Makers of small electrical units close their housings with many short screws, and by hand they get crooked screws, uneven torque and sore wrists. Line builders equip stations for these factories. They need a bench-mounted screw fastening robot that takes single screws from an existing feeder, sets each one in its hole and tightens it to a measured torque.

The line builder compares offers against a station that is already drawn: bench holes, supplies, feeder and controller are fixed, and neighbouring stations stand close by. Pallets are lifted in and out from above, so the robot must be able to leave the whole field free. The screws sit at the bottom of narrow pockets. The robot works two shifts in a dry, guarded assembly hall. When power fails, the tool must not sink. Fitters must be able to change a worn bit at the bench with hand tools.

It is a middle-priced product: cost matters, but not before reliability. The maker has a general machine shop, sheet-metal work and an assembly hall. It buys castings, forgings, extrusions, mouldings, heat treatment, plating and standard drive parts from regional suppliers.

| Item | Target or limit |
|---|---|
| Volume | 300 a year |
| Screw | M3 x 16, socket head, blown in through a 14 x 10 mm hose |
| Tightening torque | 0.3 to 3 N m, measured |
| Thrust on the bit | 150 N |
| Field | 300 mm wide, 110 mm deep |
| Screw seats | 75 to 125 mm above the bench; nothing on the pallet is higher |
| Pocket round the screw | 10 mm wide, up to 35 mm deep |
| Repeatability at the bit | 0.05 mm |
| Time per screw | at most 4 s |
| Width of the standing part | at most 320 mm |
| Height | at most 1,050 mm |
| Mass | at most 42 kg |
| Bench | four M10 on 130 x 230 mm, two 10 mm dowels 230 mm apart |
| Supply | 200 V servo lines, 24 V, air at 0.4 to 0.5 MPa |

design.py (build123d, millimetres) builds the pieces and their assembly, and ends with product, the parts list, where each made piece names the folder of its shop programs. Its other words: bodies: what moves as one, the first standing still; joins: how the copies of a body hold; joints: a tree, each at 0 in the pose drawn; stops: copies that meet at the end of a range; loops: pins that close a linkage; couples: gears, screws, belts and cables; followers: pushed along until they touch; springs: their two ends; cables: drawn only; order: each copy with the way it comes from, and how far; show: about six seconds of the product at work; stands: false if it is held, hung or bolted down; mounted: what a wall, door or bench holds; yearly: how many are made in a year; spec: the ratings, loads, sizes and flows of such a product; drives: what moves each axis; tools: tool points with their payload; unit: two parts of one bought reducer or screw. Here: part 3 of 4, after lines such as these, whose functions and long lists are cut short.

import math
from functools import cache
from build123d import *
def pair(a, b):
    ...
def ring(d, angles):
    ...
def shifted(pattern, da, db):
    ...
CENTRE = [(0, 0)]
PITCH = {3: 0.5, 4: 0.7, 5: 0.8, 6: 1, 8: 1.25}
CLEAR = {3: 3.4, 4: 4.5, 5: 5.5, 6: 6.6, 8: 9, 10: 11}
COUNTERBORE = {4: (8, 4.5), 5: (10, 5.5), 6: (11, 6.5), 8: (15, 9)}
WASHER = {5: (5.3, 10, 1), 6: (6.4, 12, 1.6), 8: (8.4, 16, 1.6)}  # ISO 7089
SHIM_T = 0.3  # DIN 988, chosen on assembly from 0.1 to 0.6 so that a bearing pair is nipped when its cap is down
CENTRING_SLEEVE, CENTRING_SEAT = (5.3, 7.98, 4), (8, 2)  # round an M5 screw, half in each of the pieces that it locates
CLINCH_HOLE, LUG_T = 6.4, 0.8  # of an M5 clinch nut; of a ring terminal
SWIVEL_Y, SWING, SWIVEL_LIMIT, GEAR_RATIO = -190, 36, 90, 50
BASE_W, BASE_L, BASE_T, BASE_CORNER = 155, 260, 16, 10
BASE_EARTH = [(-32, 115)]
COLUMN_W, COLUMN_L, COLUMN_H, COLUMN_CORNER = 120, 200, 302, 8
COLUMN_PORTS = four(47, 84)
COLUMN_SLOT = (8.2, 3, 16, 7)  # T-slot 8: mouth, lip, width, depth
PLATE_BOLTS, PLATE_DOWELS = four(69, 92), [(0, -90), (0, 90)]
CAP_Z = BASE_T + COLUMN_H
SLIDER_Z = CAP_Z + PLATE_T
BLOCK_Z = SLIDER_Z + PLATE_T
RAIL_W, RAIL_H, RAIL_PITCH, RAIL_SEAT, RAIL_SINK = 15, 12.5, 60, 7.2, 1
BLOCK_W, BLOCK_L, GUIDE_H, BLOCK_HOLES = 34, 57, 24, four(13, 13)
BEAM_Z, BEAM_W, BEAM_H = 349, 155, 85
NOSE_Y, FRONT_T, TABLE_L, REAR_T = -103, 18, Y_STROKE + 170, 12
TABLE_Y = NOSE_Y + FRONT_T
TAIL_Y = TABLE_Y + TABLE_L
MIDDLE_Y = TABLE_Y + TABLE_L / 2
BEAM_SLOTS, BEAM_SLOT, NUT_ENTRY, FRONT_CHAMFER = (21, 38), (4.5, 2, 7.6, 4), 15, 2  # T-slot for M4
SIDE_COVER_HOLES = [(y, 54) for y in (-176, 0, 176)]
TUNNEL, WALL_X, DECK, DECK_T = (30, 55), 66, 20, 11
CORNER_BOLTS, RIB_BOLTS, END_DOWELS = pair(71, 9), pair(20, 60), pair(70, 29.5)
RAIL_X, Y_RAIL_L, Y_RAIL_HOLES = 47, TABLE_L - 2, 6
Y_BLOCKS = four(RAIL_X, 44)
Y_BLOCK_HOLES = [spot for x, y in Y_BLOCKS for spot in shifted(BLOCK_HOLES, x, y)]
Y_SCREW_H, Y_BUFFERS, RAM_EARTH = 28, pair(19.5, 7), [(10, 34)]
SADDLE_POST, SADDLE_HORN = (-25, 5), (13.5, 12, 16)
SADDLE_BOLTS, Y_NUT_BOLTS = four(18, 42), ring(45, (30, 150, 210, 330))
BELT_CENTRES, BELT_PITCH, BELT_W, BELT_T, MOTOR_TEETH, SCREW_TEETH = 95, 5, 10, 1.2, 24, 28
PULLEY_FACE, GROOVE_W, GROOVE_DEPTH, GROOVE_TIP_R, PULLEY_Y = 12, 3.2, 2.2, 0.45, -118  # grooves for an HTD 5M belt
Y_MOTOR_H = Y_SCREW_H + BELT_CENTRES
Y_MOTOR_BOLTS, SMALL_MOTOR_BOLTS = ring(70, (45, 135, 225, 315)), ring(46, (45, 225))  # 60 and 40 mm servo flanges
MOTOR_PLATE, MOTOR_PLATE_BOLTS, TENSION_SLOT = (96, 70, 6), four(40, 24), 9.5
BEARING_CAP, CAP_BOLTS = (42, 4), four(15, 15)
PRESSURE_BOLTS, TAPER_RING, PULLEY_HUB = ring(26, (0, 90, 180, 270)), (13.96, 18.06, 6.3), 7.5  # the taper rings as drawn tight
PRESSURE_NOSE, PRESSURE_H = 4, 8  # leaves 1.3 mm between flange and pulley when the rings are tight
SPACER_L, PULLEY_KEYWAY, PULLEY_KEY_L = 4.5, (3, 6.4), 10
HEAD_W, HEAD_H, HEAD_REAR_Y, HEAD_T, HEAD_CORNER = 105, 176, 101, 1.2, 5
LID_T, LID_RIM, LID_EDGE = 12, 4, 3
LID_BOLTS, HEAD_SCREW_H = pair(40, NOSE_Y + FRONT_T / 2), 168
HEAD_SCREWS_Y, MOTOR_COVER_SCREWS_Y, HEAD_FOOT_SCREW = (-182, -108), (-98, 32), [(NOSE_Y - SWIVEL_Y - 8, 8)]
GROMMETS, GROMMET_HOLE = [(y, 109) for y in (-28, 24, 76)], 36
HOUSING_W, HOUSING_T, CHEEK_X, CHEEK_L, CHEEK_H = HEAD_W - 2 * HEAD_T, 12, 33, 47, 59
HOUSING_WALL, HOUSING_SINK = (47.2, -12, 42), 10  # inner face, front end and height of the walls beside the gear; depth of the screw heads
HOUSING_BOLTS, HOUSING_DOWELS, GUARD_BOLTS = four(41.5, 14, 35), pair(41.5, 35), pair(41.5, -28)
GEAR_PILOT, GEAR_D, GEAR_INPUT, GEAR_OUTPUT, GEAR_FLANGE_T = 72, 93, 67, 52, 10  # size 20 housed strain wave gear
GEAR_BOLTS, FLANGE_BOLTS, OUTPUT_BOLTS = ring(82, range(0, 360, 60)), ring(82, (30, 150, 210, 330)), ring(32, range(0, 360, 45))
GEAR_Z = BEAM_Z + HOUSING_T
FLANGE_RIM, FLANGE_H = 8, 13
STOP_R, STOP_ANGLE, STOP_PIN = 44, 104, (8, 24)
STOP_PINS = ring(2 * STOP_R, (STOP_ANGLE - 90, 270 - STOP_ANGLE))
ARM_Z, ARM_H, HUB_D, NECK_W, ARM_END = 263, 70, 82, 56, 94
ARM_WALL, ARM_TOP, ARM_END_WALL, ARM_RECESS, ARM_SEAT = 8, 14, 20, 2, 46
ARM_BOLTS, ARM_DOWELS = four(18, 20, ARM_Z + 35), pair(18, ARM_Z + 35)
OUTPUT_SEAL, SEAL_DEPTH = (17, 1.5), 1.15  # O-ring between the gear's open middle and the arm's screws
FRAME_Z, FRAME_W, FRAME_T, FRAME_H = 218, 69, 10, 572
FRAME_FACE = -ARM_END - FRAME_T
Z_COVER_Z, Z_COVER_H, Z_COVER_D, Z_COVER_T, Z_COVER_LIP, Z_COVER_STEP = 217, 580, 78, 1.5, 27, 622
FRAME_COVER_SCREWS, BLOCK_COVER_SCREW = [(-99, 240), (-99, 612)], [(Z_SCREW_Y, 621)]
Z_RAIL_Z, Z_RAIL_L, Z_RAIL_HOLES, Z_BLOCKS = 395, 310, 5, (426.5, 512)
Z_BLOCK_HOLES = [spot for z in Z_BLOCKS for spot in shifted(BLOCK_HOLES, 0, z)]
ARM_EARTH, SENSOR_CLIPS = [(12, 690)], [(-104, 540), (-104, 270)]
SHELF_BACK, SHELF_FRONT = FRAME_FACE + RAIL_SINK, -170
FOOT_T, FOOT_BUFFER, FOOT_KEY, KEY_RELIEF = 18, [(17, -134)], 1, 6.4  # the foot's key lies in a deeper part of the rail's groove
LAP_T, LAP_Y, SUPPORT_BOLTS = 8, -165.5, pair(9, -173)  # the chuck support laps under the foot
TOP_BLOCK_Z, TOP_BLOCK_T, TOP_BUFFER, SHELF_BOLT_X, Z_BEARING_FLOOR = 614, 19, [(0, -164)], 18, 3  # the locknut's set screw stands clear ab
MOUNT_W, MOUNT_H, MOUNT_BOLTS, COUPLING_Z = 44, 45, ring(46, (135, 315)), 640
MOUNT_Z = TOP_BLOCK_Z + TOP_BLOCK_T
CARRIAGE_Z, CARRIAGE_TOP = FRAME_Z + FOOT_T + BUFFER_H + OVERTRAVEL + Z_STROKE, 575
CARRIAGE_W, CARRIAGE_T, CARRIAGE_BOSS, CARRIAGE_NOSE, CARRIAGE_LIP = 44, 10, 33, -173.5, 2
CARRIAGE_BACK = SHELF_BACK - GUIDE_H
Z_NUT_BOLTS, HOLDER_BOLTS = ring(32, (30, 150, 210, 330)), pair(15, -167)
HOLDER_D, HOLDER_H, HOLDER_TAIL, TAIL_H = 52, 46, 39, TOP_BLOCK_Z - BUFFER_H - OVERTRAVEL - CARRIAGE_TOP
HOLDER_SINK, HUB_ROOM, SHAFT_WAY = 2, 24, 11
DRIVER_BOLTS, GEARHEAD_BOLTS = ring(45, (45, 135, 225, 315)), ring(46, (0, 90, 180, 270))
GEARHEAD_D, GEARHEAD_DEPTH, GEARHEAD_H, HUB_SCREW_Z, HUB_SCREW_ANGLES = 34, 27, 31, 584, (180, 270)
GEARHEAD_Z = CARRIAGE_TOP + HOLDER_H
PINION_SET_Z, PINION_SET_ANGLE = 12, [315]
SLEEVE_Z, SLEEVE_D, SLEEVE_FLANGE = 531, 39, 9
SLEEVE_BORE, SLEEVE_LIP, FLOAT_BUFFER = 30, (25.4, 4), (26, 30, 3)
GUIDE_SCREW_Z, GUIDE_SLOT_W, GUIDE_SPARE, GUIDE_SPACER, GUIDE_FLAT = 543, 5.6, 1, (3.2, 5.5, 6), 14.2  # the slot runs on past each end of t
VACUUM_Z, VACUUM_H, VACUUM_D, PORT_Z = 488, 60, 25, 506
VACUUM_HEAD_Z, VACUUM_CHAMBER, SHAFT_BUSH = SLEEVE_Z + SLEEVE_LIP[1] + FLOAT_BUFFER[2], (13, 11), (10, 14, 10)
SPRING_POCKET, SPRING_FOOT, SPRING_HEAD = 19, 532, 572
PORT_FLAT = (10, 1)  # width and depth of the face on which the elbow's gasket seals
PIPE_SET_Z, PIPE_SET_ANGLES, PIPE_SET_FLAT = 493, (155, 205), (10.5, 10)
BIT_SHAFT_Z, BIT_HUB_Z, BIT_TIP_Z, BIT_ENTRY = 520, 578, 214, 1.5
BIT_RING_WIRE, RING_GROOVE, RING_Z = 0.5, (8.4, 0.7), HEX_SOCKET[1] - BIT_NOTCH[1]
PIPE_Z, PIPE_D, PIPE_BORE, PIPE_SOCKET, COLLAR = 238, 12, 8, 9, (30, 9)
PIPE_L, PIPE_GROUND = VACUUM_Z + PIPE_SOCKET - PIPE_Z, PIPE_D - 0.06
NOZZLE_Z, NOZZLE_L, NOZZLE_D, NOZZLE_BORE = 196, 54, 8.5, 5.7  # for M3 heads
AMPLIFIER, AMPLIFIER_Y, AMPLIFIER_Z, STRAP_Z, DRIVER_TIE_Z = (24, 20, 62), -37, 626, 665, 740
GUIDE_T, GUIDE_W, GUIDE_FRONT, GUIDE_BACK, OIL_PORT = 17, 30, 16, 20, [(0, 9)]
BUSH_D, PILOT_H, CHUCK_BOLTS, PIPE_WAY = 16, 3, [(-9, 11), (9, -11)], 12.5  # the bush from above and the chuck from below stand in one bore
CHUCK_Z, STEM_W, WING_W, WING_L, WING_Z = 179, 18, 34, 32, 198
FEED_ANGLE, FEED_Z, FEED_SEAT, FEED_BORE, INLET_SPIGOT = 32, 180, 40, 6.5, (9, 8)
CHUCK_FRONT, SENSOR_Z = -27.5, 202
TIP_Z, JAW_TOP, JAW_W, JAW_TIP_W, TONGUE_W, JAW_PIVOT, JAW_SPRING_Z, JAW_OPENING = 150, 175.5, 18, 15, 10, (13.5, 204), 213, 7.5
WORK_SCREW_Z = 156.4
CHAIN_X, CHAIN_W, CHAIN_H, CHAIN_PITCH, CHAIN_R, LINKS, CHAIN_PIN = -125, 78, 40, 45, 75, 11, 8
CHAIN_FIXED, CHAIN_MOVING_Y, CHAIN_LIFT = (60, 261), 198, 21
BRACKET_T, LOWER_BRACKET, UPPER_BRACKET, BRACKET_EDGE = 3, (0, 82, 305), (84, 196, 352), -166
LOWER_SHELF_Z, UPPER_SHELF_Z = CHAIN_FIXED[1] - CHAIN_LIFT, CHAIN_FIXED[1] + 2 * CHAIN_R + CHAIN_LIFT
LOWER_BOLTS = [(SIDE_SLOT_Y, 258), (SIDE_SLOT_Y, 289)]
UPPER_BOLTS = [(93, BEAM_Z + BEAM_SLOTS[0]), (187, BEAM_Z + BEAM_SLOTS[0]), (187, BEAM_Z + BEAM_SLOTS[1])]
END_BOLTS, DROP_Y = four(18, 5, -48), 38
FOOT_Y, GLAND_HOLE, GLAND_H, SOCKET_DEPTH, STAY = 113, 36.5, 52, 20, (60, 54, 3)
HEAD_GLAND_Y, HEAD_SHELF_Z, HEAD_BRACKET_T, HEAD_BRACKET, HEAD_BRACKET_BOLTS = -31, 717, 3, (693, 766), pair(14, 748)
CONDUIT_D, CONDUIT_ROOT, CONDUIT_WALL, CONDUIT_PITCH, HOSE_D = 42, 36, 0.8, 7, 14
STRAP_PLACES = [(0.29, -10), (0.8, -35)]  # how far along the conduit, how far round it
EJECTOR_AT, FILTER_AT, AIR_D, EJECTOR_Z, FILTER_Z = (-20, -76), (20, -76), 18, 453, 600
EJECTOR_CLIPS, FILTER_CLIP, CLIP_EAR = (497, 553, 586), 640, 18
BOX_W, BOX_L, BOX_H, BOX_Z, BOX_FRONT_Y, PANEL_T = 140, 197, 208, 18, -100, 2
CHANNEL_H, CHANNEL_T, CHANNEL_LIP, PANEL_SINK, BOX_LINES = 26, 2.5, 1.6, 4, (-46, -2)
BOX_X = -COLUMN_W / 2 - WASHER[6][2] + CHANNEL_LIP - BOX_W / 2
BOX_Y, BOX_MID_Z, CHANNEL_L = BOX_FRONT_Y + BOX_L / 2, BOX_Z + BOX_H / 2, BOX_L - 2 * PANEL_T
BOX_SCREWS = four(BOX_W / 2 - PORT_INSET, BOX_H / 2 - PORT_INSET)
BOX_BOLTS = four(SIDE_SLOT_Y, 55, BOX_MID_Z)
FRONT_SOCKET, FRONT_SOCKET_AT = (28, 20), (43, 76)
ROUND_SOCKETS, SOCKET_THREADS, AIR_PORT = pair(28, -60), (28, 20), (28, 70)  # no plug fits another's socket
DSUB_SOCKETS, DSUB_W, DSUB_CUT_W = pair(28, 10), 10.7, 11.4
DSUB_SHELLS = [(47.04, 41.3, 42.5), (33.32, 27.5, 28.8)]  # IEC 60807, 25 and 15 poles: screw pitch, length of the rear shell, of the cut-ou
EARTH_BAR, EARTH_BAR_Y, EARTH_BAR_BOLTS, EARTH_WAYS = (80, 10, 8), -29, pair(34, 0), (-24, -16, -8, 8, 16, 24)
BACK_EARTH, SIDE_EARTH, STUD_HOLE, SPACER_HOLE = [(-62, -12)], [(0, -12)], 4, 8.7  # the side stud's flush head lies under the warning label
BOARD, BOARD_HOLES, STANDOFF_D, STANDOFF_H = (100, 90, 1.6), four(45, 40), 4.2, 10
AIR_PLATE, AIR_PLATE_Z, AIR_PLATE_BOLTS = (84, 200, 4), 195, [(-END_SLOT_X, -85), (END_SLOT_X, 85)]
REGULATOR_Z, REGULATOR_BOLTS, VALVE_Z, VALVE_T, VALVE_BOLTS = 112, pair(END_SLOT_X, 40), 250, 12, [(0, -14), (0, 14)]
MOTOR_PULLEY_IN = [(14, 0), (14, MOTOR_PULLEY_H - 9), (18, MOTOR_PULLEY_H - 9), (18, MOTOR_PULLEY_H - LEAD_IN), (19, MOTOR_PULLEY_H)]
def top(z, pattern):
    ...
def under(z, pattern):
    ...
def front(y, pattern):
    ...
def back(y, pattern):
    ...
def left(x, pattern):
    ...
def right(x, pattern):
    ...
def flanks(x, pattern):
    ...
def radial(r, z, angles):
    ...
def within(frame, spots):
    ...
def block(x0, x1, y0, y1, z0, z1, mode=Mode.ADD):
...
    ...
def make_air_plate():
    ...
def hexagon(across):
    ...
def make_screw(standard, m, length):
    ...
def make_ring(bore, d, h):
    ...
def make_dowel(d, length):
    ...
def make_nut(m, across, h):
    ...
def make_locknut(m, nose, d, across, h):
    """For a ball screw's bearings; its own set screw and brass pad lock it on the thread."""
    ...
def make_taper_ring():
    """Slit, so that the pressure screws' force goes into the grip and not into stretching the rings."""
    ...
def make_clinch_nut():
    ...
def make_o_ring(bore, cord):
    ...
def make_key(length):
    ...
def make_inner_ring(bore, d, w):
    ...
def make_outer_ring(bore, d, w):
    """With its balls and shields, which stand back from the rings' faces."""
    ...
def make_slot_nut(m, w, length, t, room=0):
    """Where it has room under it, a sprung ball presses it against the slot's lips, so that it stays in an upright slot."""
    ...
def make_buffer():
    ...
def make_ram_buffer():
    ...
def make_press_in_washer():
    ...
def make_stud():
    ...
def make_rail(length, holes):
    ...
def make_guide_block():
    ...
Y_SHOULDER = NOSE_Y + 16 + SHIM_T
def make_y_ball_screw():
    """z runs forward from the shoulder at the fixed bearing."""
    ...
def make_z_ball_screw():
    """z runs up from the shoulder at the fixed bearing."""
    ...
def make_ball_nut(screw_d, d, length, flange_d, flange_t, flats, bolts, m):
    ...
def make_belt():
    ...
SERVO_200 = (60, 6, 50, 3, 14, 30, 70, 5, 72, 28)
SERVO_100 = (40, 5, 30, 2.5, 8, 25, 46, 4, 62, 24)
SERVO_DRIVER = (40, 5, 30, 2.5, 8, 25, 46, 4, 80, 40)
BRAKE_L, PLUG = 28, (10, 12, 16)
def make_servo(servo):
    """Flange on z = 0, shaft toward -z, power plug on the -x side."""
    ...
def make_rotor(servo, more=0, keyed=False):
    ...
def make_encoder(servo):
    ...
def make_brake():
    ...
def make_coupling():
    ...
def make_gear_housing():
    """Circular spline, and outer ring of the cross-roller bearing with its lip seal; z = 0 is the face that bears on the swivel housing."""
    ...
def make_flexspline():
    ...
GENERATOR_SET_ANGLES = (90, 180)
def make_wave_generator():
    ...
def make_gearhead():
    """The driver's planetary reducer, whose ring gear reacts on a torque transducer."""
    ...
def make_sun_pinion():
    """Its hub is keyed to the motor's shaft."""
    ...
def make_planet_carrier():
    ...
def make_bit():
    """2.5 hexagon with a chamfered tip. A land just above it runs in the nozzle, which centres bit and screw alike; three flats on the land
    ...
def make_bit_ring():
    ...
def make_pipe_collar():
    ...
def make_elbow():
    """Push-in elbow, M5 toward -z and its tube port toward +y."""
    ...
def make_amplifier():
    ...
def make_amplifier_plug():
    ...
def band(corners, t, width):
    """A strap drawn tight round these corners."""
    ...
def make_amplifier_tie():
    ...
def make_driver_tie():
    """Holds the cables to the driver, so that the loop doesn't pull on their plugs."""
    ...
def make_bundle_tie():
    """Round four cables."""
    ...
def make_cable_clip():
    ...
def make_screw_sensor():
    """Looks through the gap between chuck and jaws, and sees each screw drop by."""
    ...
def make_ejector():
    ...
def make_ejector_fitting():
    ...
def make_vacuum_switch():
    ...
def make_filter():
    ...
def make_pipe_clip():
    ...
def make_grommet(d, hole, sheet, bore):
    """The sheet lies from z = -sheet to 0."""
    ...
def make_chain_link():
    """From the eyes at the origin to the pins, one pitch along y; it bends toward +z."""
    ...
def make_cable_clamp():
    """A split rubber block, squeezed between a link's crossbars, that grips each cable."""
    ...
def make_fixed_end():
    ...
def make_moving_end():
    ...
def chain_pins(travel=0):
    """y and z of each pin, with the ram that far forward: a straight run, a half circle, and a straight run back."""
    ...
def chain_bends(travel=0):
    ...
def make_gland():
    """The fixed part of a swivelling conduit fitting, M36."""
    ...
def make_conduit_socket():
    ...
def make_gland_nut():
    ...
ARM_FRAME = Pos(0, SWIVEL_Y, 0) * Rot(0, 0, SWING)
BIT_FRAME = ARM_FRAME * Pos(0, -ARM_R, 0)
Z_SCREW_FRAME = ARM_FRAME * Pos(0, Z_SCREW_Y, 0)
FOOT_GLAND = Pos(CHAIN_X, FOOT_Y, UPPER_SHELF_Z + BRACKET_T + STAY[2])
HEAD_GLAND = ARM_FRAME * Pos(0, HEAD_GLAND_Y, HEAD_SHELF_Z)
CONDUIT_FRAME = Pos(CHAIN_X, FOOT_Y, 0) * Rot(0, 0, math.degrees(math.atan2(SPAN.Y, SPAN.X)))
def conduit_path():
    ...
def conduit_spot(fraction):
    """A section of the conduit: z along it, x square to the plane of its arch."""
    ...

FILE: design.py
def make_conduit():
    ribs = round(conduit_path().length / CONDUIT_PITCH)
    rows = [((k + part) / (ribs + 0.55), d) for k in range(ribs + 1) for part, d in ((0, CONDUIT_D), (0.55, CONDUIT_D), (0.65, CONDUIT_ROOT), (0.9, CONDUIT_ROOT))][:-2]
    sections = [(conduit_spot(fraction), d / 2) for fraction, d in rows]
    outer, inner = ([Wire.make_circle(r - wall, plane) for plane, r in sections] for wall in (0, CONDUIT_WALL))
    skin = [face for circles in (outer, inner) for face in Shell.make_loft(circles, ruled=True).faces()]
    with BuildPart() as conduit:
        add(Solid(Shell(skin + [Face(outer[k], [inner[k]]) for k in (0, -1)])).fix())
    return conduit.part


HOSE_OFFSET = (CONDUIT_D + HOSE_D) / 2 + 0.5


def make_hose_strap():
    a, b = CONDUIT_D / 2 + 0.15, HOSE_D / 2 + 0.5
    s = (a - b) / HOSE_OFFSET
    c = math.sqrt(1 - s * s)
    with BuildSketch() as bundle:
        Circle(a)
        with Locations((0, HOSE_OFFSET)):
            Circle(b)
        add(outline(both_sides([(a * c, a * s), (b * c, HOSE_OFFSET + b * s)])))
    return band(bundle.sketch, 1, 12)


def make_chain_strap():
    """Tape round the link, pinched together beside the hose."""
    x, r = CHAIN_W / 2, CHAIN_H / 2
    return band(outline([(-x, r), (-x, -r), (-38, -r - 24, 7), (-22, -r - 24, 7), (-21, -r), (x, -r), (x, r)]), 1, 8)


def make_round_socket(m, pins):
    with BuildPart() as socket:
        turn([(m - 4, -22), (m - 4, -10), (m, -10), (m, 0), (m + 7, 0), (m + 7, 3), (m, 3), (m, 16)])
        drill(top(16, CENTRE), m - 4, 11)
        boss(top(5, pins), 1.6, 8)
    return socket.part


def make_dsub_socket(pitch, shell, _):
    """Its flange lies on the outside of the panel."""
    end = shell / 2 - 1.5
    with BuildPart() as socket:
        along_z(rectangle(-6.3, 6.3, -pitch / 2 - 3, pitch / 2 + 3, 1), 0, 1)
        along_z(outline([(-4, 1.4 - end, 2), (4, -end, 2), (4, end, 2), (-4, end - 1.4, 2)]), 1, 7)
        along_z(rectangle(-DSUB_W / 2, DSUB_W / 2, -shell / 2, shell / 2, 2.5), -11, 0)
        drill(top(1, [(0, -pitch / 2), (0, pitch / 2)]), 3.1, 1)
    return socket.part


def make_earth_bar():
    """One wire to each of its six terminals; it hangs under z = 0."""
    length, w, h = EARTH_BAR
    with BuildPart() as bar:
        block(-length / 2, length / 2, -w / 2, w / 2, -h, 0)
        boss(under(-h, [(x, 0) for x in EARTH_WAYS]), 5.5, 3)
        drill(front(-w / 2, [(x, -h / 2) for x in EARTH_WAYS]), 3.5, w)
        drill(top(0, EARTH_BAR_BOLTS + CENTRE), 4, h)
    return bar.part


def make_jack_post():
    """Holds a D-sub socket, and takes the locking screw of its plug."""
    with BuildPart() as post:
        along_z(hexagon(5), 0, 5)
        boss(under(0, CENTRE), 3, 6)
        drill(top(5, CENTRE), 3, 4)
    return post.part


def make_earth_lug():
    with BuildPart() as lug:
        along_z(slot(18, 8, (0, 5), 90), 0, LUG_T)
        block(-2, 2, 8, 14, 0, 4)
        drill(top(LUG_T, CENTRE), 4.3, LUG_T)
    return lug.part


def make_front_socket():
    w, h = FRONT_SOCKET
    with BuildPart() as socket:
        along_z(rectangle(-w / 2, w / 2, -h / 2, h / 2, 1), 0, 2)
        along_z(rectangle(2 - w / 2, w / 2 - 2, 2 - h / 2, h / 2 - 2, 1), -18, 0)
        for s in (-1, 1):  # two latches behind the panel
            along_x(outline([(s * (h / 2 - 2), -PANEL_T), (s * (h / 2 - 1.5), -PANEL_T), (s * (h / 2 - 2), -PANEL_T - 3)]), -4, 4)
            block(-w / 2, w / 2, s * (h / 2 - 3), s * (h / 2 - 4), -14, 0, Mode.SUBTRACT)
            block(-w / 2, w / 2, s * (h / 2 - 3), s * h / 2, -0.8, 0, Mode.SUBTRACT)
        drill(top(2, pair(6, 0)), 9, 6)
    return socket.part


def make_socket_insert():
    with BuildPart() as insert:
        boss(top(-4, CENTRE), 9, 6.5)
        drill(top(2.5, ring(4, (90, 210, 330))), 1, 4)
    return insert.part


def make_regulator():
    """Filter, regulator and gauge on their bracket, which bears on y = 0."""
    with BuildPart() as unit:
        block(-38, 38, 0, 3, 20, 48)
        block(-12, 12, 0, 30, 20, 23)
        block(-20, 20, 10, 50, -20, 20)
        for d, z0, z1 in ((36, -38, -20), (32, -72, -38), (20, -80, -72), (8, -88, -80), (36, 20, 34), (28, 34, 42), (31, 42, 78)):
            boss(top(z0, [(0, 30)]), d, z1 - z0)
        boss(back(50, CENTRE), 12, 14)
        boss(back(64, CENTRE), 40, 24)
        boss(flanks(20, [(30, 0)]), 15, 16)
        drill(left(-36, [(30, 0)]), 8, 14)  # for the 8 mm supply tube
        drill(right(36, [(30, 0)]), 6, 14)
        drill(back(3, REGULATOR_BOLTS), CLEAR[4], 3)
    return unit.part


def make_valve():
    with BuildPart() as valve:
        block(-9, 9, 0, VALVE_T, -24, 24)
        block(-8, 8, 1, 17, 24, 46)
        boss(flanks(9, [(VALVE_T / 2, 0)]), 11, 12)
        drill(flanks(21, [(VALVE_T / 2, 0)]), 6, 10)
        drill(back(VALVE_T, VALVE_BOLTS), CLEAR[4], VALVE_T)
    return valve.part


# ======== Places

def forward(y, h):
    return Pos(0, y, BEAM_Z + h) * Rot(90, 0, 0)


def backward(y, h):
    return Pos(0, y, BEAM_Z + h) * Rot(-90, 0, 0)


def up(z):
    return Pos(0, 0, z)


def raised(spots, by):
    return [spot * up(by) for spot in spots]


BEAM, HEAD, GEAR = up(BEAM_Z), Pos(0, SWIVEL_Y, BEAM_Z), Pos(0, SWIVEL_Y, GEAR_Z)
TABLE = Pos(0, MIDDLE_Y, BEAM_Z)
Y_RAILS = [TABLE * Pos(x, 0, DECK + RAIL_SINK) * Rot(0, 180, 0) for x in (-RAIL_X, RAIL_X)]
Y_MOTOR, Y_NUT, SCREW_PULLEY = backward(NOSE_Y, Y_MOTOR_H), backward(SADDLE_POST[1], Y_SCREW_H), forward(PULLEY_Y, Y_SCREW_H)
MOTOR_PULLEY = forward(PULLEY_Y + PULLEY_HUB, Y_MOTOR_H)
PRESSURE = MOTOR_PULLEY * up(MOTOR_PULLEY_IN[1][1] + TAPER_RING[2])
Y_BEARINGS = [forward(Y_SHOULDER - 8 * k, Y_SCREW_H) for k in (0, 1)]
FLANGE = GEAR * up(GEAR_FLANGE_T)
SWIVEL_MOTOR = FLANGE * up(FLANGE_H)
Z_RAIL = ARM_FRAME * Pos(0, SHELF_BACK, Z_RAIL_Z) * Rot(90, 0, 0)
Z_SHOULDER = Z_SCREW_FRAME * up(TOP_BLOCK_Z + Z_BEARING_FLOOR)
Z_BEARINGS = [Z_SHOULDER * up(7 * k) for k in (0, 1)]
Z_MOTOR = Z_SCREW_FRAME * up(MOUNT_Z + MOUNT_H) * Rot(0, 0, -90)
GEARHEAD = BIT_FRAME * up(GEARHEAD_Z)
DRIVER_MOTOR = GEARHEAD * up(GEARHEAD_H) * Rot(0, 0, 90)
PORT = BIT_FRAME * front(PORT_FLAT[1] - VACUUM_D / 2, [(0, PORT_Z)])[0]
AMPLIFIER_FOOT = BIT_FRAME * Pos(0, AMPLIFIER_Y, AMPLIFIER_Z)
JAWS = [BIT_FRAME * Rot(0, 0, angle) for angle in (0, 180)]
EJECTOR, FILTER = ARM_FRAME * Pos(*EJECTOR_AT, EJECTOR_Z), ARM_FRAME * Pos(*FILTER_AT, FILTER_Z)
CLIPS = [ARM_FRAME * Pos(*EJECTOR_AT, z) for z in EJECTOR_CLIPS] + [ARM_FRAME * Pos(*FILTER_AT, FILTER_CLIP) * Rot(0, 180, 0)]
PINS, BENDS = chain_pins(), chain_bends()
LINK_PLACES = [Pos(CHAIN_X, *PINS[k]) * Rot(sum(BENDS[:k + 1]), 0, 0) for k in range(LINKS)]
FIXED_END, MOVING_END = Pos(CHAIN_X, *PINS[0]), Pos(CHAIN_X, *PINS[-1]) * Rot(0, 180, 0)
STRAPS = [CONDUIT_FRAME * conduit_spot(fraction).location * Rot(0, 0, angle) for fraction, angle in STRAP_PLACES]
CHAIN_STRAP = LINK_PLACES[-2] * Pos(0, CHAIN_PITCH / 2, 0) * Rot(90, 0, 0)
BOX_BACK = Plane((-COLUMN_W / 2 - WASHER[6][2], BOX_Y, BOX_MID_Z), (0, -1, 0), (-1, 0, 0)).location
BOX_FRONT = Pos(BOX_X, BOX_FRONT_Y + PANEL_T, BOX_MID_Z) * Rot(90, 0, 0)
BOX_REAR = Plane((BOX_X, BOX_FRONT_Y + BOX_L - PANEL_T, BOX_MID_Z), (-1, 0, 0), (0, 1, 0)).location
FRONT_SOCKET_PLACE = BOX_FRONT * Pos(*FRONT_SOCKET_AT, PANEL_T)
AIR_FACE = COLUMN_L / 2 + AIR_PLATE[2]
AIR_BOLTS = shifted(AIR_PLATE_BOLTS, 0, AIR_PLATE_Z)
GROMMET_PLACES = within(BEAM, left(-HEAD_W / 2, GROMMETS))

RAM_BUFFERS = within(BEAM, back(TABLE_Y, Y_BUFFERS) + front(TAIL_Y, Y_BUFFERS))
CENTRING_SLEEVES = within(ARM_FRAME, top(CARRIAGE_TOP - CENTRING_SEAT[1], HOLDER_BOLTS) + top(FRAME_Z + LAP_T - CENTRING_SEAT[1], SUPPORT_BOLTS))
GUIDE_SPOT = BIT_FRAME * radial(GUIDE_FLAT, GUIDE_SCREW_Z, [270])[0]
LOOP_FOOT, LOOP_HEAD, HEAD_BUNDLE = (-48, -108, 651), (-44, -200, 772), (-97, 72, 62)  # where the cables are tied together
BUNDLE_TIES = [ARM_FRAME * Pos(*LOOP_FOOT) * Rot(90, 0, 0), ARM_FRAME * Pos(*LOOP_HEAD) * Rot(90, 11, 0), BEAM * Pos(*HEAD_BUNDLE) * Rot(51, 0, 0)]
Z_BUFFERS = within(ARM_FRAME, under(TOP_BLOCK_Z, TOP_BUFFER) + top(FRAME_Z + FOOT_T, FOOT_BUFFER))
PLATE_WASHERS = under(CAP_Z, PLATE_BOLTS)
MOTOR_PLATE_WASHERS = within(forward(NOSE_Y, Y_MOTOR_H), top(MOTOR_PLATE[2], MOTOR_PLATE_BOLTS))
BRACKET_WASHERS = left(-COLUMN_W / 2 - BRACKET_T, LOWER_BOLTS)
CLINCH_NUTS = [spot for end in (FIXED_END, MOVING_END) for spot in within(end, under(-CHAIN_LIFT - BRACKET_T, END_BOLTS))]
BOX_SIDE, EARTH_BAR_PLACE = BOX_BACK * up(BOX_W - 2 * CHANNEL_LIP - PANEL_T), BOX_REAR * Pos(0, EARTH_BAR_Y, 0)
EARTH_STUDS = [BOX_BACK * top(0, BACK_EARTH)[0], BOX_SIDE * under(PANEL_T, SIDE_EARTH)[0]]
PANEL_LUGS = [stud * up(PANEL_T) * Rot(0, 0, 90) for stud in EARTH_STUDS]
OUTER_LUG, BASE_LUG = EARTH_BAR_PLACE * up(PANEL_T) * Rot(0, 0, 180), top(BASE_T, BASE_EARTH)[0] * Rot(0, 0, 90)
RAM_LUG, ARM_LUG = BEAM * top(BEAM_H, RAM_EARTH)[0] * Rot(0, 0, 90), ARM_FRAME * back(-ARM_END, ARM_EARTH)[0]

# name: standard, thread, length, body, spots. Set screws, and all screws on parts that move, go in with medium threadlocker.
SCREWS = {
    "Base screw": ("ISO4762", 8, 25, "frame", under(COUNTERBORE[8][1], COLUMN_PORTS)),
    "Cap screw": ("ISO4762", 8, 25, "frame", top(SLIDER_Z - COUNTERBORE[8][1], COLUMN_PORTS)),
    "Plate screw": ("ISO4762", 8, 25, "frame", raised(PLATE_WASHERS, WASHER[8][2])),
    "Y block screw": ("ISO4762", 4, 16, "frame", under(SLIDER_Z + COUNTERBORE[4][1], Y_BLOCK_HOLES)),
    "Nut bracket screw": ("ISO4762", 6, 16, "frame", under(SLIDER_Z + COUNTERBORE[6][1], SADDLE_BOLTS)),
    "Y nut screw": ("ISO4762", 5, 20, "frame", within(Y_NUT, top(10, Y_NUT_BOLTS))),
    "Y rail screw": ("ISO4762", 4, 16, "ram", [rail * spot for rail in Y_RAILS for spot in top(RAIL_SEAT, rail_holes(Y_RAIL_HOLES))]),
    "Front corner screw": ("ISO4762", 5, 25, "ram", within(BEAM, front(NOSE_Y + COUNTERBORE[5][1], CORNER_BOLTS))),
    "Front rib screw": ("ISO4762", 5, 25, "ram", within(BEAM, front(NOSE_Y + COUNTERBORE[5][1], RIB_BOLTS))),
    "Rear corner screw": ("ISO4762", 5, 20, "ram", within(BEAM, back(TAIL_Y + REAR_T, CORNER_BOLTS))),
    "Rear rib screw": ("ISO4762", 5, 16, "ram", within(BEAM, back(TAIL_Y + REAR_T - COUNTERBORE[5][1], RIB_BOLTS))),
    "Side cover screw": ("ISO7380", 3, 6, "ram", within(TABLE, flanks(BEAM_W / 2, SIDE_COVER_HOLES))),
    "Bearing cap screw": ("ISO4762", 4, 12, "ram", within(forward(NOSE_Y, Y_SCREW_H), top(BEARING_CAP[1], CAP_BOLTS))),
    "Y motor screw": ("ISO4762", 5, 12, "ram", within(Y_MOTOR, top(SERVO_200[1], Y_MOTOR_BOLTS))),
    "Motor plate screw": ("ISO4762", 5, 20, "ram", raised(MOTOR_PLATE_WASHERS, WASHER[5][2])),
    "Pressure screw": ("ISO4762", 4, 12, "y rotor", within(PRESSURE, top(PRESSURE_H, PRESSURE_BOLTS))),
    "Pulley set screw": ("ISO4026", 4, 6, "y screw", within(SCREW_PULLEY, radial(4.99 + 6, PULLEY_FACE / 2, [90]))),
    "Housing screw": ("ISO4762", 6, 50, "ram", within(BEAM, front(NOSE_Y - CHEEK_L + HOUSING_SINK, HOUSING_BOLTS))),
    "Belt cover screw": ("ISO7380", 4, 6, "ram", within(BEAM, top(CHEEK_H + 1, shifted(GUARD_BOLTS, 0, NOSE_Y)))),
    "Gear screw": ("ISO4762", 5, 20, "ram", within(HEAD, under(0, GEAR_BOLTS))),
    "Flange screw": ("ISO4762", 5, 16, "ram", within(FLANGE, top(FLANGE_RIM, FLANGE_BOLTS))),
    "Swivel motor screw": ("ISO4762", 4, 10, "ram", within(SWIVEL_MOTOR, top(SERVO_100[1], SMALL_MOTOR_BOLTS))),
    "Generator set screw": ("ISO4026", 3, 4, "swivel rotor", within(GEAR, radial(4 + 4, 0, GENERATOR_SET_ANGLES))),
    "Lid screw": ("ISO4762", 4, 14, "ram", top(BEAM_Z + HEAD_H - COUNTERBORE[4][1], LID_BOLTS)),
    "Head cover screw": ("ISO7380", 3, 6, "ram", within(HEAD, flanks(HEAD_W / 2, HEAD_FOOT_SCREW) + head_screw_spots(HEAD_W / 2, HEAD_SCREW_H))),
    "Motor cover screw": ("ISO7380", 3, 6, "ram", within(HEAD, motor_cover_screw_spots(HEAD_W / 2, HEAD_SCREW_H))),
    "Arm screw": ("ISO4762", 6, 20, "arm", within(ARM_FRAME, under(ARM_Z + ARM_H - ARM_TOP + 2, OUTPUT_BOLTS))),
    "Z frame screw": ("ISO4762", 6, 16, "arm", within(ARM_FRAME, front(FRAME_FACE + COUNTERBORE[6][1], ARM_BOLTS))),
    "Z rail screw": ("ISO4762", 4, 14, "arm", within(Z_RAIL, top(RAIL_SEAT, rail_holes(Z_RAIL_HOLES)))),
    "Shelf screw": ("ISO4762", 5, 16, "arm", within(ARM_FRAME, back(-ARM_END - COUNTERBORE[5][1], SHELF_BOLTS))),
    "Mount screw": ("ISO4762", 4, 50, "arm", within(Z_SCREW_FRAME, top(MOUNT_Z + MOUNT_H - COUNTERBORE[4][1], MOUNT_BOLTS))),
    "Z motor screw": ("ISO4762", 4, 12, "arm", within(Z_SCREW_FRAME, top(MOUNT_Z + MOUNT_H + SERVO_100[1], SMALL_MOTOR_BOLTS))),
    "Coupling screw": ("ISO4762", 3, 10, "z rotor", within(Z_SCREW_FRAME, front(-4, [(6, z) for z in COUPLING_SCREWS_Z]))),
    "Z cover screw": ("ISO7380", 4, 8, "arm", within(ARM_FRAME, flanks(FRAME_W / 2 + Z_COVER_T, FRAME_COVER_SCREWS + BLOCK_COVER_SCREW))),
    "Z block screw": ("ISO4762", 4, 12, "carriage", within(ARM_FRAME, front(CARRIAGE_BACK - CARRIAGE_T + COUNTERBORE[4][1], Z_BLOCK_HOLES))),
    "Z nut screw": ("ISO4762", 4, 16, "carriage", within(Z_SCREW_FRAME, top(CARRIAGE_TOP + 8, Z_NUT_BOLTS))),
    "Holder screw": ("ISO4762", 5, 40, "carriage", within(ARM_FRAME, top(CARRIAGE_TOP + TAIL_H - HOLDER_SINK, HOLDER_BOLTS))),
    "Gearhead screw": ("ISO4762", 3, 10, "carriage", within(GEARHEAD, top(4, GEARHEAD_BOLTS))),
    "Driver motor screw": ("ISO4762", 4, 12, "carriage", within(GEARHEAD, top(GEARHEAD_H + SERVO_DRIVER[1], SMALL_MOTOR_BOLTS))),
    "Sleeve screw": ("ISO4762", 3, 16, "carriage", within(BIT_FRAME, under(CARRIAGE_TOP - SLEEVE_FLANGE, DRIVER_BOLTS))),
    "Hub set screw": ("ISO4026", 5, 5, "spindle", within(BIT_FRAME, radial(4.5 + 5, HUB_SCREW_Z, HUB_SCREW_ANGLES))),
    "Pinion set screw": ("ISO4026", 3, 4, "driver rotor", within(GEARHEAD, radial(4 + 4, PINION_SET_Z, PINION_SET_ANGLE))),
    "Guide screw": ("ISO4762", 3, 10, "pipe", raised([GUIDE_SPOT], GUIDE_SPACER[2])),
    "Pipe set screw": ("ISO4026", 3, 5, "pipe", within(BIT_FRAME, radial(PIPE_GROUND / 2 + 5, PIPE_SET_Z, PIPE_SET_ANGLES))),
    "Collar screw": ("ISO4762", 3, 12, "pipe", within(BIT_FRAME, left(-5, [(-10, VACUUM_Z - COLLAR[1] / 2)]))),
    "Chuck screw": ("ISO4762", 4, 40, "arm", within(BIT_FRAME, top(FRAME_Z + FOOT_T + GUIDE_T, CHUCK_BOLTS))),
    "Support screw": ("ISO4762", 5, 16, "arm", within(ARM_FRAME, under(FRAME_Z, SUPPORT_BOLTS))),
    "Port plug": ("ISO4762", 3, 5, "arm", within(BIT_FRAME, front(-GUIDE_FRONT, shifted(OIL_PORT, 0, FRAME_Z + FOOT_T)) + back(WING_L / 2, [(0, SENSOR_Z)]))),
    "Sensor screw": ("ISO4762", 3, 6, "arm", within(BIT_FRAME, front(CHUCK_FRONT - 2, [(0, SENSOR_Z)]))),
    "Conduit bracket screw": ("ISO4762", 4, 10, "arm", within(ARM_FRAME, back(HEAD_BRACKET_T - ARM_END, HEAD_BRACKET_BOLTS))),
    "Clip screw": ("ISO7380", 4, 10, "arm", within(ARM_FRAME, back(3 - ARM_END, CLIP_BOLTS))),
    "Lower bracket screw": ("ISO4762", 6, 14, "frame", raised(BRACKET_WASHERS, WASHER[6][2])),
    "Upper bracket screw": ("ISO4762", 4, 8, "ram", left(-BEAM_W / 2 - BRACKET_T, UPPER_BOLTS)),
    "Fixed end screw": ("ISO4762", 5, 8, "frame", within(FIXED_END, top(2 - CHAIN_LIFT, END_BOLTS))),
    "Moving end screw": ("ISO4762", 5, 8, "ram", within(MOVING_END, top(2 - CHAIN_LIFT, END_BOLTS))),
    "Box screw": ("ISO4762", 6, 12, "frame", left(-COLUMN_W / 2 - WASHER[6][2] - PANEL_T, BOX_BOLTS)),
    "Front panel screw": ("ISO7380", 4, 10, "frame", within(BOX_FRONT, top(PANEL_T, BOX_SCREWS))),
    "Rear panel screw": ("ISO7380", 4, 10, "frame", within(BOX_REAR, top(PANEL_T, BOX_SCREWS))),
    "Earth bar screw": ("ISO7380", 4, 8, "frame", within(EARTH_BAR_PLACE, top(PANEL_T, EARTH_BAR_BOLTS))),
    "Earth screw": ("ISO7380", 4, 10, "frame", raised([OUTER_LUG], LUG_T)),
    "Base earth screw": ("ISO7380", 4, 6, "frame", raised([BASE_LUG], LUG_T)),
    "Ram earth screw": ("ISO7380", 4, 6, "ram", raised([RAM_LUG], LUG_T)),
    "Arm earth screw": ("ISO7380", 4, 6, "arm", raised([ARM_LUG], LUG_T)),
    "Board screw": ("ISO7380", 3, 6, "frame", within(BOX_BACK, top(STANDOFF_H + BOARD[2], BOARD_HOLES))),
    "Air plate screw": ("ISO4762", 6, 12, "frame", back(AIR_FACE, AIR_BOLTS)),
    "Regulator screw": ("ISO4762", 4, 8, "frame", back(AIR_FACE + 3, shifted(REGULATOR_BOLTS, 0, REGULATOR_Z))),
    "Valve screw": ("ISO4762", 4, 16, "frame", back(AIR_FACE + VALVE_T, shifted(VALVE_BOLTS, 0, VALVE_Z))),
}


def screws(name):
    standard, m, length, _, spots = SCREWS[name]
    return copies(spots, make_screw(standard, m, length))


def copies(spots, piece):
    return [spot * piece for spot in spots]


if __name__ == "__main__":
    guide_block, encoder_100 = make_guide_block(), make_encoder(SERVO_100)
    assembly = Compound(children=[
        Pos() * make_base_plate(),  # Base plate-1
        up(BASE_T) * make_column(),  # Column-1
        up(CAP_Z) * make_column_cap(),  # Column cap-1
        up(SLIDER_Z) * make_slider_plate(),  # Slider plate-1
        *copies(top(SLIDER_Z - 10, PLATE_DOWELS), make_dowel(5, 16)),  # Plate dowel
        *copies(PLATE_WASHERS, make_ring(*WASHER[8])),  # Plate washer
        up(BLOCK_Z) * make_nut_bracket(),  # Nut bracket-1
        Y_NUT * make_ball_nut(15, 34, 35, 55, 10, 36, Y_NUT_BOLTS, 5),  # Y ball nut-1
        *copies([Pos(x, y, BLOCK_Z + GUIDE_H) * Rot(0, 180, 0) for x, y in Y_BLOCKS], guide_block),  # Y guide block

        TABLE * make_y_table(),  # Y table-1
        *copies(Y_RAILS, make_rail(Y_RAIL_L, Y_RAIL_HOLES)),  # Y rail
        *copies([TABLE, TABLE * Rot(0, 0, 180)], make_side_cover()),  # Side cover
        BEAM * Pos(0, NOSE_Y, 0) * make_front_plate(),  # Front plate-1
        BEAM * Pos(0, TAIL_Y, 0) * make_rear_plate(),  # Rear plate-1
        *copies(within(BEAM, front(TABLE_Y + 9, END_DOWELS) + back(TAIL_Y - 9, END_DOWELS)), make_dowel(4, 16)),  # Table dowel
        *copies(RAM_BUFFERS, make_ram_buffer()),  # Ram buffer
        forward(Y_SHOULDER, Y_SCREW_H) * make_y_ball_screw(),  # Y ball screw-1
        *copies(Y_BEARINGS, make_inner_ring(12, 28, 8)),  # Y bearing inner ring
        *copies(Y_BEARINGS, make_outer_ring(12, 28, 8)),  # Y bearing outer ring
        backward(TAIL_Y, Y_SCREW_H) * make_inner_ring(10, 22, 6),  # Y tail bearing inner ring-1
        backward(TAIL_Y, Y_SCREW_H) * make_outer_ring(10, 22, 6),  # Y tail bearing outer ring-1
        forward(NOSE_Y, Y_SCREW_H) * make_bearing_cap(),  # Bearing cap-1
        forward(NOSE_Y + SHIM_T, Y_SCREW_H) * make_ring(20, 28, SHIM_T),  # Y shim-1
        forward(NOSE_Y + SHIM_T, Y_SCREW_H) * make_bearing_spacer(),  # Bearing spacer-1
        forward(NOSE_Y + SHIM_T - SPACER_L, Y_SCREW_H) * make_locknut(12, 17, 22, 19, 8),  # Y locknut-1
        SCREW_PULLEY * make_screw_pulley(),  # Screw pulley-1
        SCREW_PULLEY * Pos(3.2, 0, PULLEY_FACE / 2) * make_key(PULLEY_KEY_L),  # Pulley key-1
        forward(NOSE_Y, Y_MOTOR_H) * make_motor_plate(),  # Motor plate-1
        *copies(MOTOR_PLATE_WASHERS, make_ring(*WASHER[5])),  # Motor plate washer
        Y_MOTOR * make_servo(SERVO_200),  # Y motor-1
        Y_MOTOR * make_rotor(SERVO_200),  # Y rotor-1
        Y_MOTOR * up(SERVO_200[8]) * make_encoder(SERVO_200),  # Y encoder-1
        MOTOR_PULLEY * make_motor_pulley(),  # Motor pulley-1
        PRESSURE * up(-TAPER_RING[2]) * make_taper_ring(),  # Taper ring-1
        PRESSURE * make_pressure_flange(),  # Pressure flange-1
        SCREW_PULLEY * up((PULLEY_FACE - BELT_W) / 2) * make_belt(),  # Belt-1
        BEAM * Pos(0, NOSE_Y, CHEEK_H) * make_belt_cover(),  # Belt cover-1

        HEAD * make_swivel_housing(),  # Swivel housing-1
        *copies(within(BEAM, back(NOSE_Y - 9, HOUSING_DOWELS)), make_dowel(4, 16)),  # Housing dowel
        *copies(within(HEAD, under(HOUSING_T, STOP_PINS)) + [ARM_FRAME * Pos(0, -STOP_R, ARM_Z + ARM_H - ARM_TOP)], make_dowel(*STOP_PIN)),  # Stop pin
        GEAR * make_gear_housing(),  # Gear housing-1
        GEAR * Rot(0, 0, SWING) * make_flexspline(),  # Flexspline-1
        GEAR * make_wave_generator(),  # Wave generator-1
        FLANGE * up(-SEAL_DEPTH / 2) * make_o_ring(70, 1.5),  # Gear seal-1
        FLANGE * make_motor_flange(),  # Motor flange-1
        SWIVEL_MOTOR * make_servo(SERVO_100),  # Swivel motor-1
        SWIVEL_MOTOR * make_rotor(SERVO_100, keyed=True),  # Swivel rotor-1
        SWIVEL_MOTOR * up(SERVO_100[8]) * encoder_100,  # Swivel encoder-1
        SWIVEL_MOTOR * Pos(2.2, 0, -15) * make_key(14),  # Generator key-1
        SWIVEL_MOTOR * up(-SERVO_100[3] - 5) * make_ring(8.02, 16, 5),  # Thrust bearing-1
        HEAD * up(HEAD_H - LID_T) * make_lid(),  # Lid-1
        HEAD * make_head_cover(),  # Head cover-1
        HEAD * make_motor_cover_left(),  # Motor cover left-1
        HEAD * make_motor_cover_right(),  # Motor cover right-1
        *copies(GROMMET_PLACES[::2], make_grommet(46, GROMMET_HOLE, HEAD_T, 0)),  # Blind grommet
        GROMMET_PLACES[1] * make_grommet(46, GROMMET_HOLE, HEAD_T, 18),  # Cable grommet-1

        ARM_FRAME * up(ARM_Z) * make_arm(),  # Arm-1
        ARM_FRAME * up(ARM_Z + ARM_H - ARM_RECESS - SEAL_DEPTH / 2) * make_o_ring(*OUTPUT_SEAL),  # Output seal-1
        *copies(within(ARM_FRAME, front(9 - ARM_END, ARM_DOWELS)), make_dowel(4, 16)),  # Arm dowel
        ARM_FRAME * Pos(0, -ARM_END, FRAME_Z) * make_z_frame(),  # Z frame-1
        ARM_FRAME * Pos(0, -ARM_END, Z_COVER_Z) * make_z_cover_left(),  # Z cover left-1
        ARM_FRAME * Pos(0, -ARM_END, Z_COVER_Z) * make_z_cover_right(),  # Z cover right-1
        Z_RAIL * make_rail(Z_RAIL_L, Z_RAIL_HOLES),  # Z rail-1
        *copies([Z_RAIL * Pos(0, z - Z_RAIL_Z, 0) for z in Z_BLOCKS], guide_block),  # Z guide block
        Z_SCREW_FRAME * up(FRAME_Z) * make_z_foot(),  # Z foot-1
        Z_SCREW_FRAME * up(TOP_BLOCK_Z) * make_z_bearing_block(),  # Z bearing block-1
        Z_SCREW_FRAME * up(MOUNT_Z) * make_z_motor_mount(),  # Z motor mount-1
        *copies(Z_BUFFERS, make_buffer()),  # Buffer
        Z_SHOULDER * make_z_ball_screw(),  # Z ball screw-1
        *copies(Z_BEARINGS, make_inner_ring(8, 22, 7)),  # Z bearing inner ring
        *copies(Z_BEARINGS, make_outer_ring(8, 22, 7)),  # Z bearing outer ring
        Z_SCREW_FRAME * up(FRAME_Z + FOOT_T - 6) * make_inner_ring(6, 19, 6),  # Z tail bearing inner ring-1
        Z_SCREW_FRAME * up(FRAME_Z + FOOT_T - 6) * make_outer_ring(6, 19, 6),  # Z tail bearing outer ring-1
        Z_SHOULDER * up(14) * make_ring(16, 22, SHIM_T),  # Z shim-1
        Z_SHOULDER * up(14) * make_locknut(8, 12, 17, 14, 6.5),  # Z locknut-1
        Z_SCREW_FRAME * up(COUPLING_Z) * make_coupling(),  # Coupling-1
        Z_MOTOR * make_servo(SERVO_100),  # Z motor-1
        Z_MOTOR * make_rotor(SERVO_100, BRAKE_L),  # Z rotor-1
        Z_MOTOR * up(SERVO_100[8]) * make_brake(),  # Z brake-1
        Z_MOTOR * up(SERVO_100[8] + BRAKE_L) * encoder_100,  # Z encoder-1
        Z_SCREW_FRAME * up(CARRIAGE_TOP) * make_z_carriage(),  # Z carriage-1
        Z_SCREW_FRAME * up(CARRIAGE_TOP) * make_ball_nut(12, 24, 29, 40, 8, 26, Z_NUT_BOLTS, 4),  # Z ball nut-1

        BIT_FRAME * up(CARRIAGE_TOP) * make_driver_holder(),  # Driver holder-1
        *copies(CENTRING_SLEEVES, make_ring(*CENTRING_SLEEVE)),  # Centring sleeve
        GEARHEAD * make_gearhead(),  # Gearhead-1
        GEARHEAD * make_sun_pinion(),  # Sun pinion-1
        GEARHEAD * make_planet_carrier(),  # Planet carrier-1
        DRIVER_MOTOR * make_servo(SERVO_DRIVER),  # Driver motor-1
        DRIVER_MOTOR * make_rotor(SERVO_DRIVER, keyed=True),  # Driver rotor-1
        DRIVER_MOTOR * Pos(2.2, 0, -15) * make_key(14),  # Pinion key-1
        DRIVER_MOTOR * up(SERVO_DRIVER[8]) * make_encoder(SERVO_DRIVER),  # Driver encoder-1
        AMPLIFIER_FOOT * make_amplifier(),  # Torque amplifier-1
        AMPLIFIER_FOOT * up(AMPLIFIER[2]) * make_amplifier_plug(),  # Amplifier plug-1
        BIT_FRAME * up(STRAP_Z) * make_amplifier_tie(),  # Amplifier tie-1
        BIT_FRAME * up(DRIVER_TIE_Z) * make_driver_tie(),  # Driver tie-1
        *copies(BUNDLE_TIES, make_bundle_tie()),  # Bundle tie
        BIT_FRAME * up(SLEEVE_Z) * make_driver_sleeve(),  # Driver sleeve-1
        BIT_FRAME * up(BIT_SHAFT_Z) * make_bit_shaft(),  # Bit shaft-1
        BIT_FRAME * up(BIT_SHAFT_Z + RING_Z) * make_bit_ring(),  # Bit ring-1
        BIT_FRAME * up(BIT_TIP_Z) * make_bit(),  # Bit-1
        BIT_FRAME * up(VACUUM_Z) * make_vacuum_holder(),  # Vacuum holder-1
        BIT_FRAME * up(SPRING_FOOT - SHAFT_BUSH[2]) * make_ring(SHAFT_BUSH[0], SHAFT_BUSH[1] + 0.03, SHAFT_BUSH[2]),  # Shaft bush-1
        BIT_FRAME * up(SLEEVE_Z + SLEEVE_LIP[1]) * make_ring(*FLOAT_BUFFER),  # Float buffer-1
        GUIDE_SPOT * make_ring(*GUIDE_SPACER),  # Guide spacer-1
        BIT_FRAME * up(SPRING_FOOT) * make_pipe_spring(),  # Pipe spring-1
        PORT * make_elbow(),  # Vacuum elbow-1
        BIT_FRAME * up(PIPE_Z) * make_suction_pipe(),  # Suction pipe-1
        BIT_FRAME * up(NOZZLE_Z) * make_nozzle(),  # Nozzle-1
        BIT_FRAME * up(VACUUM_Z - COLLAR[1]) * make_pipe_collar(),  # Pipe collar-1

        BIT_FRAME * up(FRAME_Z) * make_chuck_support(),  # Chuck support-1
        BIT_FRAME * up(FRAME_Z + FOOT_T) * make_pipe_guide(),  # Pipe guide-1
        BIT_FRAME * up(FRAME_Z + FOOT_T - PILOT_H) * make_ring(PIPE_D, BUSH_D + 0.02, GUIDE_T + PILOT_H),  # Guide bush-1
        BIT_FRAME * up(CHUCK_Z) * make_chuck_body(),  # Chuck body-1
        BIT_FRAME * feed_spot(FEED_SEAT - INLET_SPIGOT[1]) * make_inlet_tube(),  # Inlet tube-1
        *copies(raised(JAWS, TIP_Z), make_jaw()),  # Jaw
        *copies([jaw * back(-WING_L / 2, [JAW_PIVOT])[0] for jaw in JAWS], make_dowel(3, WING_L)),  # Jaw pin
        *copies([jaw * right(STEM_W / 2, [(0, JAW_SPRING_Z)])[0] for jaw in JAWS], make_jaw_spring()),  # Jaw spring
        BIT_FRAME * Pos(0, CHUCK_FRONT, SENSOR_Z) * make_screw_sensor(),  # Screw sensor-1
        *copies(within(ARM_FRAME, right(FRAME_W / 2 + Z_COVER_T, SENSOR_CLIPS)), make_cable_clip()),  # Cable clip
        BIT_FRAME * up(WORK_SCREW_Z) * make_screw("ISO4762", 3, 16),  # Work screw-1

        ARM_FRAME * Pos(0, -ARM_END, HEAD_SHELF_Z) * make_conduit_bracket(),  # Conduit bracket-1
        *copies(CLIPS, make_pipe_clip()),  # Pipe clip
        EJECTOR * make_ejector(),  # Ejector-1
        EJECTOR * up(166) * make_ejector_fitting(),  # Ejector fitting-1

        EJECTOR * Pos(0, AIR_D / 2 - 0.04, 101.5 - 40) * make_vacuum_switch(),  # Vacuum switch-1
        FILTER * make_filter(),  # Vacuum filter-1
        *copies([FOOT_GLAND, HEAD_GLAND], make_gland()),  # Conduit gland
        *copies([FOOT_GLAND, HEAD_GLAND], make_conduit_socket()),  # Conduit socket
        *copies([FOOT_GLAND * up(-STAY[2] - BRACKET_T - 17), HEAD_GLAND * up(-HEAD_BRACKET_T - 17)], make_gland_nut()),  # Gland nut
        CONDUIT_FRAME * make_conduit(),  # Conduit-1
        *copies(STRAPS, make_hose_strap()),  # Hose strap
        FOOT_GLAND * up(-STAY[2]) * make_conduit_stay(),  # Conduit stay-1
        Pos(-BEAM_W / 2, 0, UPPER_SHELF_Z) * make_upper_chain_bracket(),  # Upper chain bracket-1
        Pos(-COLUMN_W / 2, 0, LOWER_SHELF_Z) * make_lower_chain_bracket(),  # Lower chain bracket-1
        *copies(BRACKET_WASHERS, make_ring(*WASHER[6])),  # Bracket washer
        *copies([spot * Rot(0, 0, 90) for spot in left(BEAM_SLOT[1] - BEAM_W / 2, UPPER_BOLTS)], make_slot_nut(4, 7, 12, 3)),  # Beam slot nut
        *copies(left(COLUMN_SLOT[1] - COLUMN_W / 2, BOX_BOLTS + LOWER_BOLTS) + [spot * Rot(0, 0, 90) for spot in back(COLUMN_L / 2 - COLUMN_SLOT[1], AIR_BOLTS)], make_slot_nut(6, 14.5, 18, 5, COLUMN_SLOT[3] - 5)),  # Column slot nut
        FIXED_END * make_fixed_end(),  # Chain fixed end-1
        MOVING_END * make_moving_end(),  # Chain moving end-1
        *copies(CLINCH_NUTS, make_clinch_nut()),  # Clinch nut
        *copies(LINK_PLACES, make_chain_link()),  # Chain link
        *copies([LINK_PLACES[0], LINK_PLACES[-1]], make_cable_clamp()),  # Cable clamp
        CHAIN_STRAP * make_chain_strap(),  # Chain strap-1

        Pos(BOX_X, BOX_Y, BOX_Z) * make_box_floor(),  # Box floor-1
        Pos(BOX_X, BOX_Y, BOX_Z + BOX_H) * Rot(0, 180, 0) * make_box_roof(),  # Box roof-1
        BOX_BACK * make_box_back(),  # Box back-1
        BOX_SIDE * make_box_side(),  # Box side-1
        BOX_FRONT * make_box_front(),  # Box front-1
        BOX_REAR * make_box_rear(),  # Box rear-1
        *copies(right(-COLUMN_W / 2 - WASHER[6][2], BOX_BOLTS), make_press_in_washer()),  # Box washer
        *copies(within(BOX_BACK, top(0, BOARD_HOLES)), make_ring(3, STANDOFF_D, STANDOFF_H)),  # Standoff
        BOX_BACK * up(STANDOFF_H) * make_junction_board(),  # Junction board-1
        Pos(CHAIN_X, DROP_Y, BOX_Z + BOX_H) * make_grommet(44, GROMMET_HOLE, CHANNEL_T, 31),  # Roof grommet-1
        BOX_REAR * Pos(*AIR_PORT, PANEL_T) * make_grommet(24, 16, PANEL_T, 11),  # Air grommet-1
        BOX_REAR * Pos(*ROUND_SOCKETS[0], PANEL_T) * make_round_socket(SOCKET_THREADS[0], ring(16, range(0, 360, 36)) + ring(6, range(0, 360, 90))),  # Power socket-1
        BOX_REAR * Pos(*ROUND_SOCKETS[0], -5) * make_nut(SOCKET_THREADS[0], 33, 5),  # Socket nut-1
        BOX_REAR * Pos(*ROUND_SOCKETS[1], PANEL_T) * make_round_socket(SOCKET_THREADS[1], ring(8, range(0, 360, 90))),  # Driver socket-1
        BOX_REAR * Pos(*ROUND_SOCKETS[1], -5) * make_nut(SOCKET_THREADS[1], 24, 5),  # Driver socket nut-1
        BOX_REAR * Pos(*DSUB_SOCKETS[0], PANEL_T) * make_dsub_socket(*DSUB_SHELLS[0]),  # Signal socket-1
        BOX_REAR * Pos(*DSUB_SOCKETS[1], PANEL_T) * make_dsub_socket(*DSUB_SHELLS[1]),  # IO socket-1
        *copies(within(BOX_REAR, top(PANEL_T + 1, DSUB_BOLTS)), make_jack_post()),  # Jack post
        *copies(within(BOX_REAR, under(0, DSUB_BOLTS)), make_nut(3, 5.5, 2.4)),  # Jack nut
        EARTH_BAR_PLACE * make_earth_bar(),  # Earth bar-1
        *copies(EARTH_STUDS, make_stud()),  # Earth stud
        *copies(PANEL_LUGS + [OUTER_LUG, BASE_LUG, RAM_LUG, ARM_LUG], make_earth_lug()),  # Earth lug
        *copies(raised(PANEL_LUGS, LUG_T), make_nut(4, 7, 3.2)),  # Earth nut
        FRONT_SOCKET_PLACE * make_front_socket(),  # Sensor socket-1
        *copies(within(FRONT_SOCKET_PLACE, top(0, pair(6, 0))), make_socket_insert()),  # Socket insert
        Pos(0, COLUMN_L / 2, AIR_PLATE_Z) * make_air_plate(),  # Air plate-1
        Pos(0, AIR_FACE, REGULATOR_Z) * make_regulator(),  # Filter regulator-1
        Pos(0, AIR_FACE, VALVE_Z) * make_valve(),  # Air valve-1

        *screws("Base screw"),  # Base screw
        *screws("Cap screw"),  # Cap screw
        *screws("Plate screw"),  # Plate screw
        *screws("Y block screw"),  # Y block screw
        *screws("Nut bracket screw"),  # Nut bracket screw
        *screws("Y nut screw"),  # Y nut screw
        *screws("Y rail screw"),  # Y rail screw
        *screws("Front corner screw"),  # Front corner screw
        *screws("Front rib screw"),  # Front rib screw
        *screws("Rear corner screw"),  # Rear corner screw
        *screws("Rear rib screw"),  # Rear rib screw
        *screws("Side cover screw"),  # Side cover screw
        *screws("Bearing cap screw"),  # Bearing cap screw
        *screws("Y motor screw"),  # Y motor screw
        *screws("Motor plate screw"),  # Motor plate screw
        *screws("Pressure screw"),  # Pressure screw
        *screws("Pulley set screw"),  # Pulley set screw
        *screws("Housing screw"),  # Housing screw
        *screws("Belt cover screw"),  # Belt cover screw
        *screws("Gear screw"),  # Gear screw
        *screws("Flange screw"),  # Flange screw
        *screws("Swivel motor screw"),  # Swivel motor screw
        *screws("Generator set screw"),  # Generator set screw
        *screws("Lid screw"),  # Lid screw
        *screws("Head cover screw"),  # Head cover screw
        *screws("Motor cover screw"),  # Motor cover screw
        *screws("Arm screw"),  # Arm screw
        *screws("Z frame screw"),  # Z frame screw
        *screws("Z rail screw"),  # Z rail screw
        *screws("Shelf screw"),  # Shelf screw
        *screws("Mount screw"),  # Mount screw
        *screws("Z motor screw"),  # Z motor screw
        *screws("Coupling screw"),  # Coupling screw
        *screws("Z cover screw"),  # Z cover screw
        *screws("Z block screw"),  # Z block screw
        *screws("Z nut screw"),  # Z nut screw
        *screws("Holder screw"),  # Holder screw
        *screws("Gearhead screw"),  # Gearhead screw
        *screws("Driver motor screw"),  # Driver motor screw
        *screws("Sleeve screw"),  # Sleeve screw
        *screws("Hub set screw"),  # Hub set screw
        *screws("Pinion set screw"),  # Pinion set screw
        *screws("Guide screw"),  # Guide screw
        *screws("Pipe set screw"),  # Pipe set screw
        *screws("Collar screw"),  # Collar screw
        *screws("Chuck screw"),  # Chuck screw
        *screws("Support screw"),  # Support screw
        *screws("Port plug"),  # Port plug
        *screws("Sensor screw"),  # Sensor screw
        *screws("Conduit bracket screw"),  # Conduit bracket screw
        *screws("Clip screw"),  # Clip screw
        *screws("Lower bracket screw"),  # Lower bracket screw
        *screws("Upper bracket screw"),  # Upper bracket screw
        *screws("Fixed end screw"),  # Fixed end screw
        *screws("Moving end screw"),  # Moving end screw
        *screws("Box screw"),  # Box screw
        *screws("Front panel screw"),  # Front panel screw
        *screws("Rear panel screw"),  # Rear panel screw
        *screws("Earth bar screw"),  # Earth bar screw
        *screws("Earth screw"),  # Earth screw
        *screws("Base earth screw"),  # Base earth screw
        *screws("Ram earth screw"),  # Ram earth screw
        *screws("Arm earth screw"),  # Arm earth screw
        *screws("Board screw"),  # Board screw
        *screws("Air plate screw"),  # Air plate screw
        *screws("Regulator screw"),  # Regulator screw
        *screws("Valve screw"),  # Valve screw
    ])


# ======== Product

def every(name, count=None):
    return [f"{name}-{k + 1}" for k in range(count or len(SCREWS[name][4]))]


def ones(*names):
    return [f"{name}-1" for name in names]


def point(frame, *xyz):
    return list((frame * Pos(*xyz)).position)


def way(frame, *xyz):
    return list((frame * Pos(*xyz)).position - frame.position)


def made(material, finish, *names, **more):
    return {name: {"folder": name.lower().replace(" ", "_"), "material": material, "finish": finish, **more} for name in names}


def bought(what, material, finish, grams, **more):
    return {"bought": what, "material": material, "finish": finish, "grams": grams, **more}


def threads(spots, d, depth, male=False, pitch=None):
    return [{"male": male, "d": d, "pitch": pitch or PITCH[d], "from": point(spot, 0, 0, 0), "to": point(spot, 0, 0, -depth)} for spot in spots]


def servo_unit(axis, what, grams):
    return {f"{axis} motor": bought(what, "aluminium", "black paint", round(0.65 * grams)), f"{axis} rotor": bought(what, "steel", "steel", round(0.25 * grams)),
            f"{axis} encoder": bought(what, "PBT-GF30", "black plastic", round(0.1 * grams))}


ALUMINIUM, PROFILE, SHEET, STEEL, STAINLESS = "aluminium 6061-T6", "aluminium 6063-T6", "aluminium 5052-H32", "steel C45", "stainless steel 304"
ANODISED, BOX_FINISH = "anodised aluminium", "#a39e96 anodised aluminium"
GUIDE, Y_SCREW, Z_SCREW = "linear guide size 15, rail and wiped block", "ball screw 15 x 20 C7 with flanged nut", "ball screw 12 x 12 C7 with flanged nut"
GEAR_UNIT, GEARHEAD_UNIT = "strain wave reducer size 20, 50:1, housed, with cross-roller bearing", "planetary gearbox 5:1 with keyed input, output in two ball bearings, and torque transducer"
Z_SERVO, EJECTOR_UNIT = "AC servo motor 200 V 100 W with 24 V brake and absolute encoder", "in-line vacuum ejector with silencer and 24 V vacuum switch"
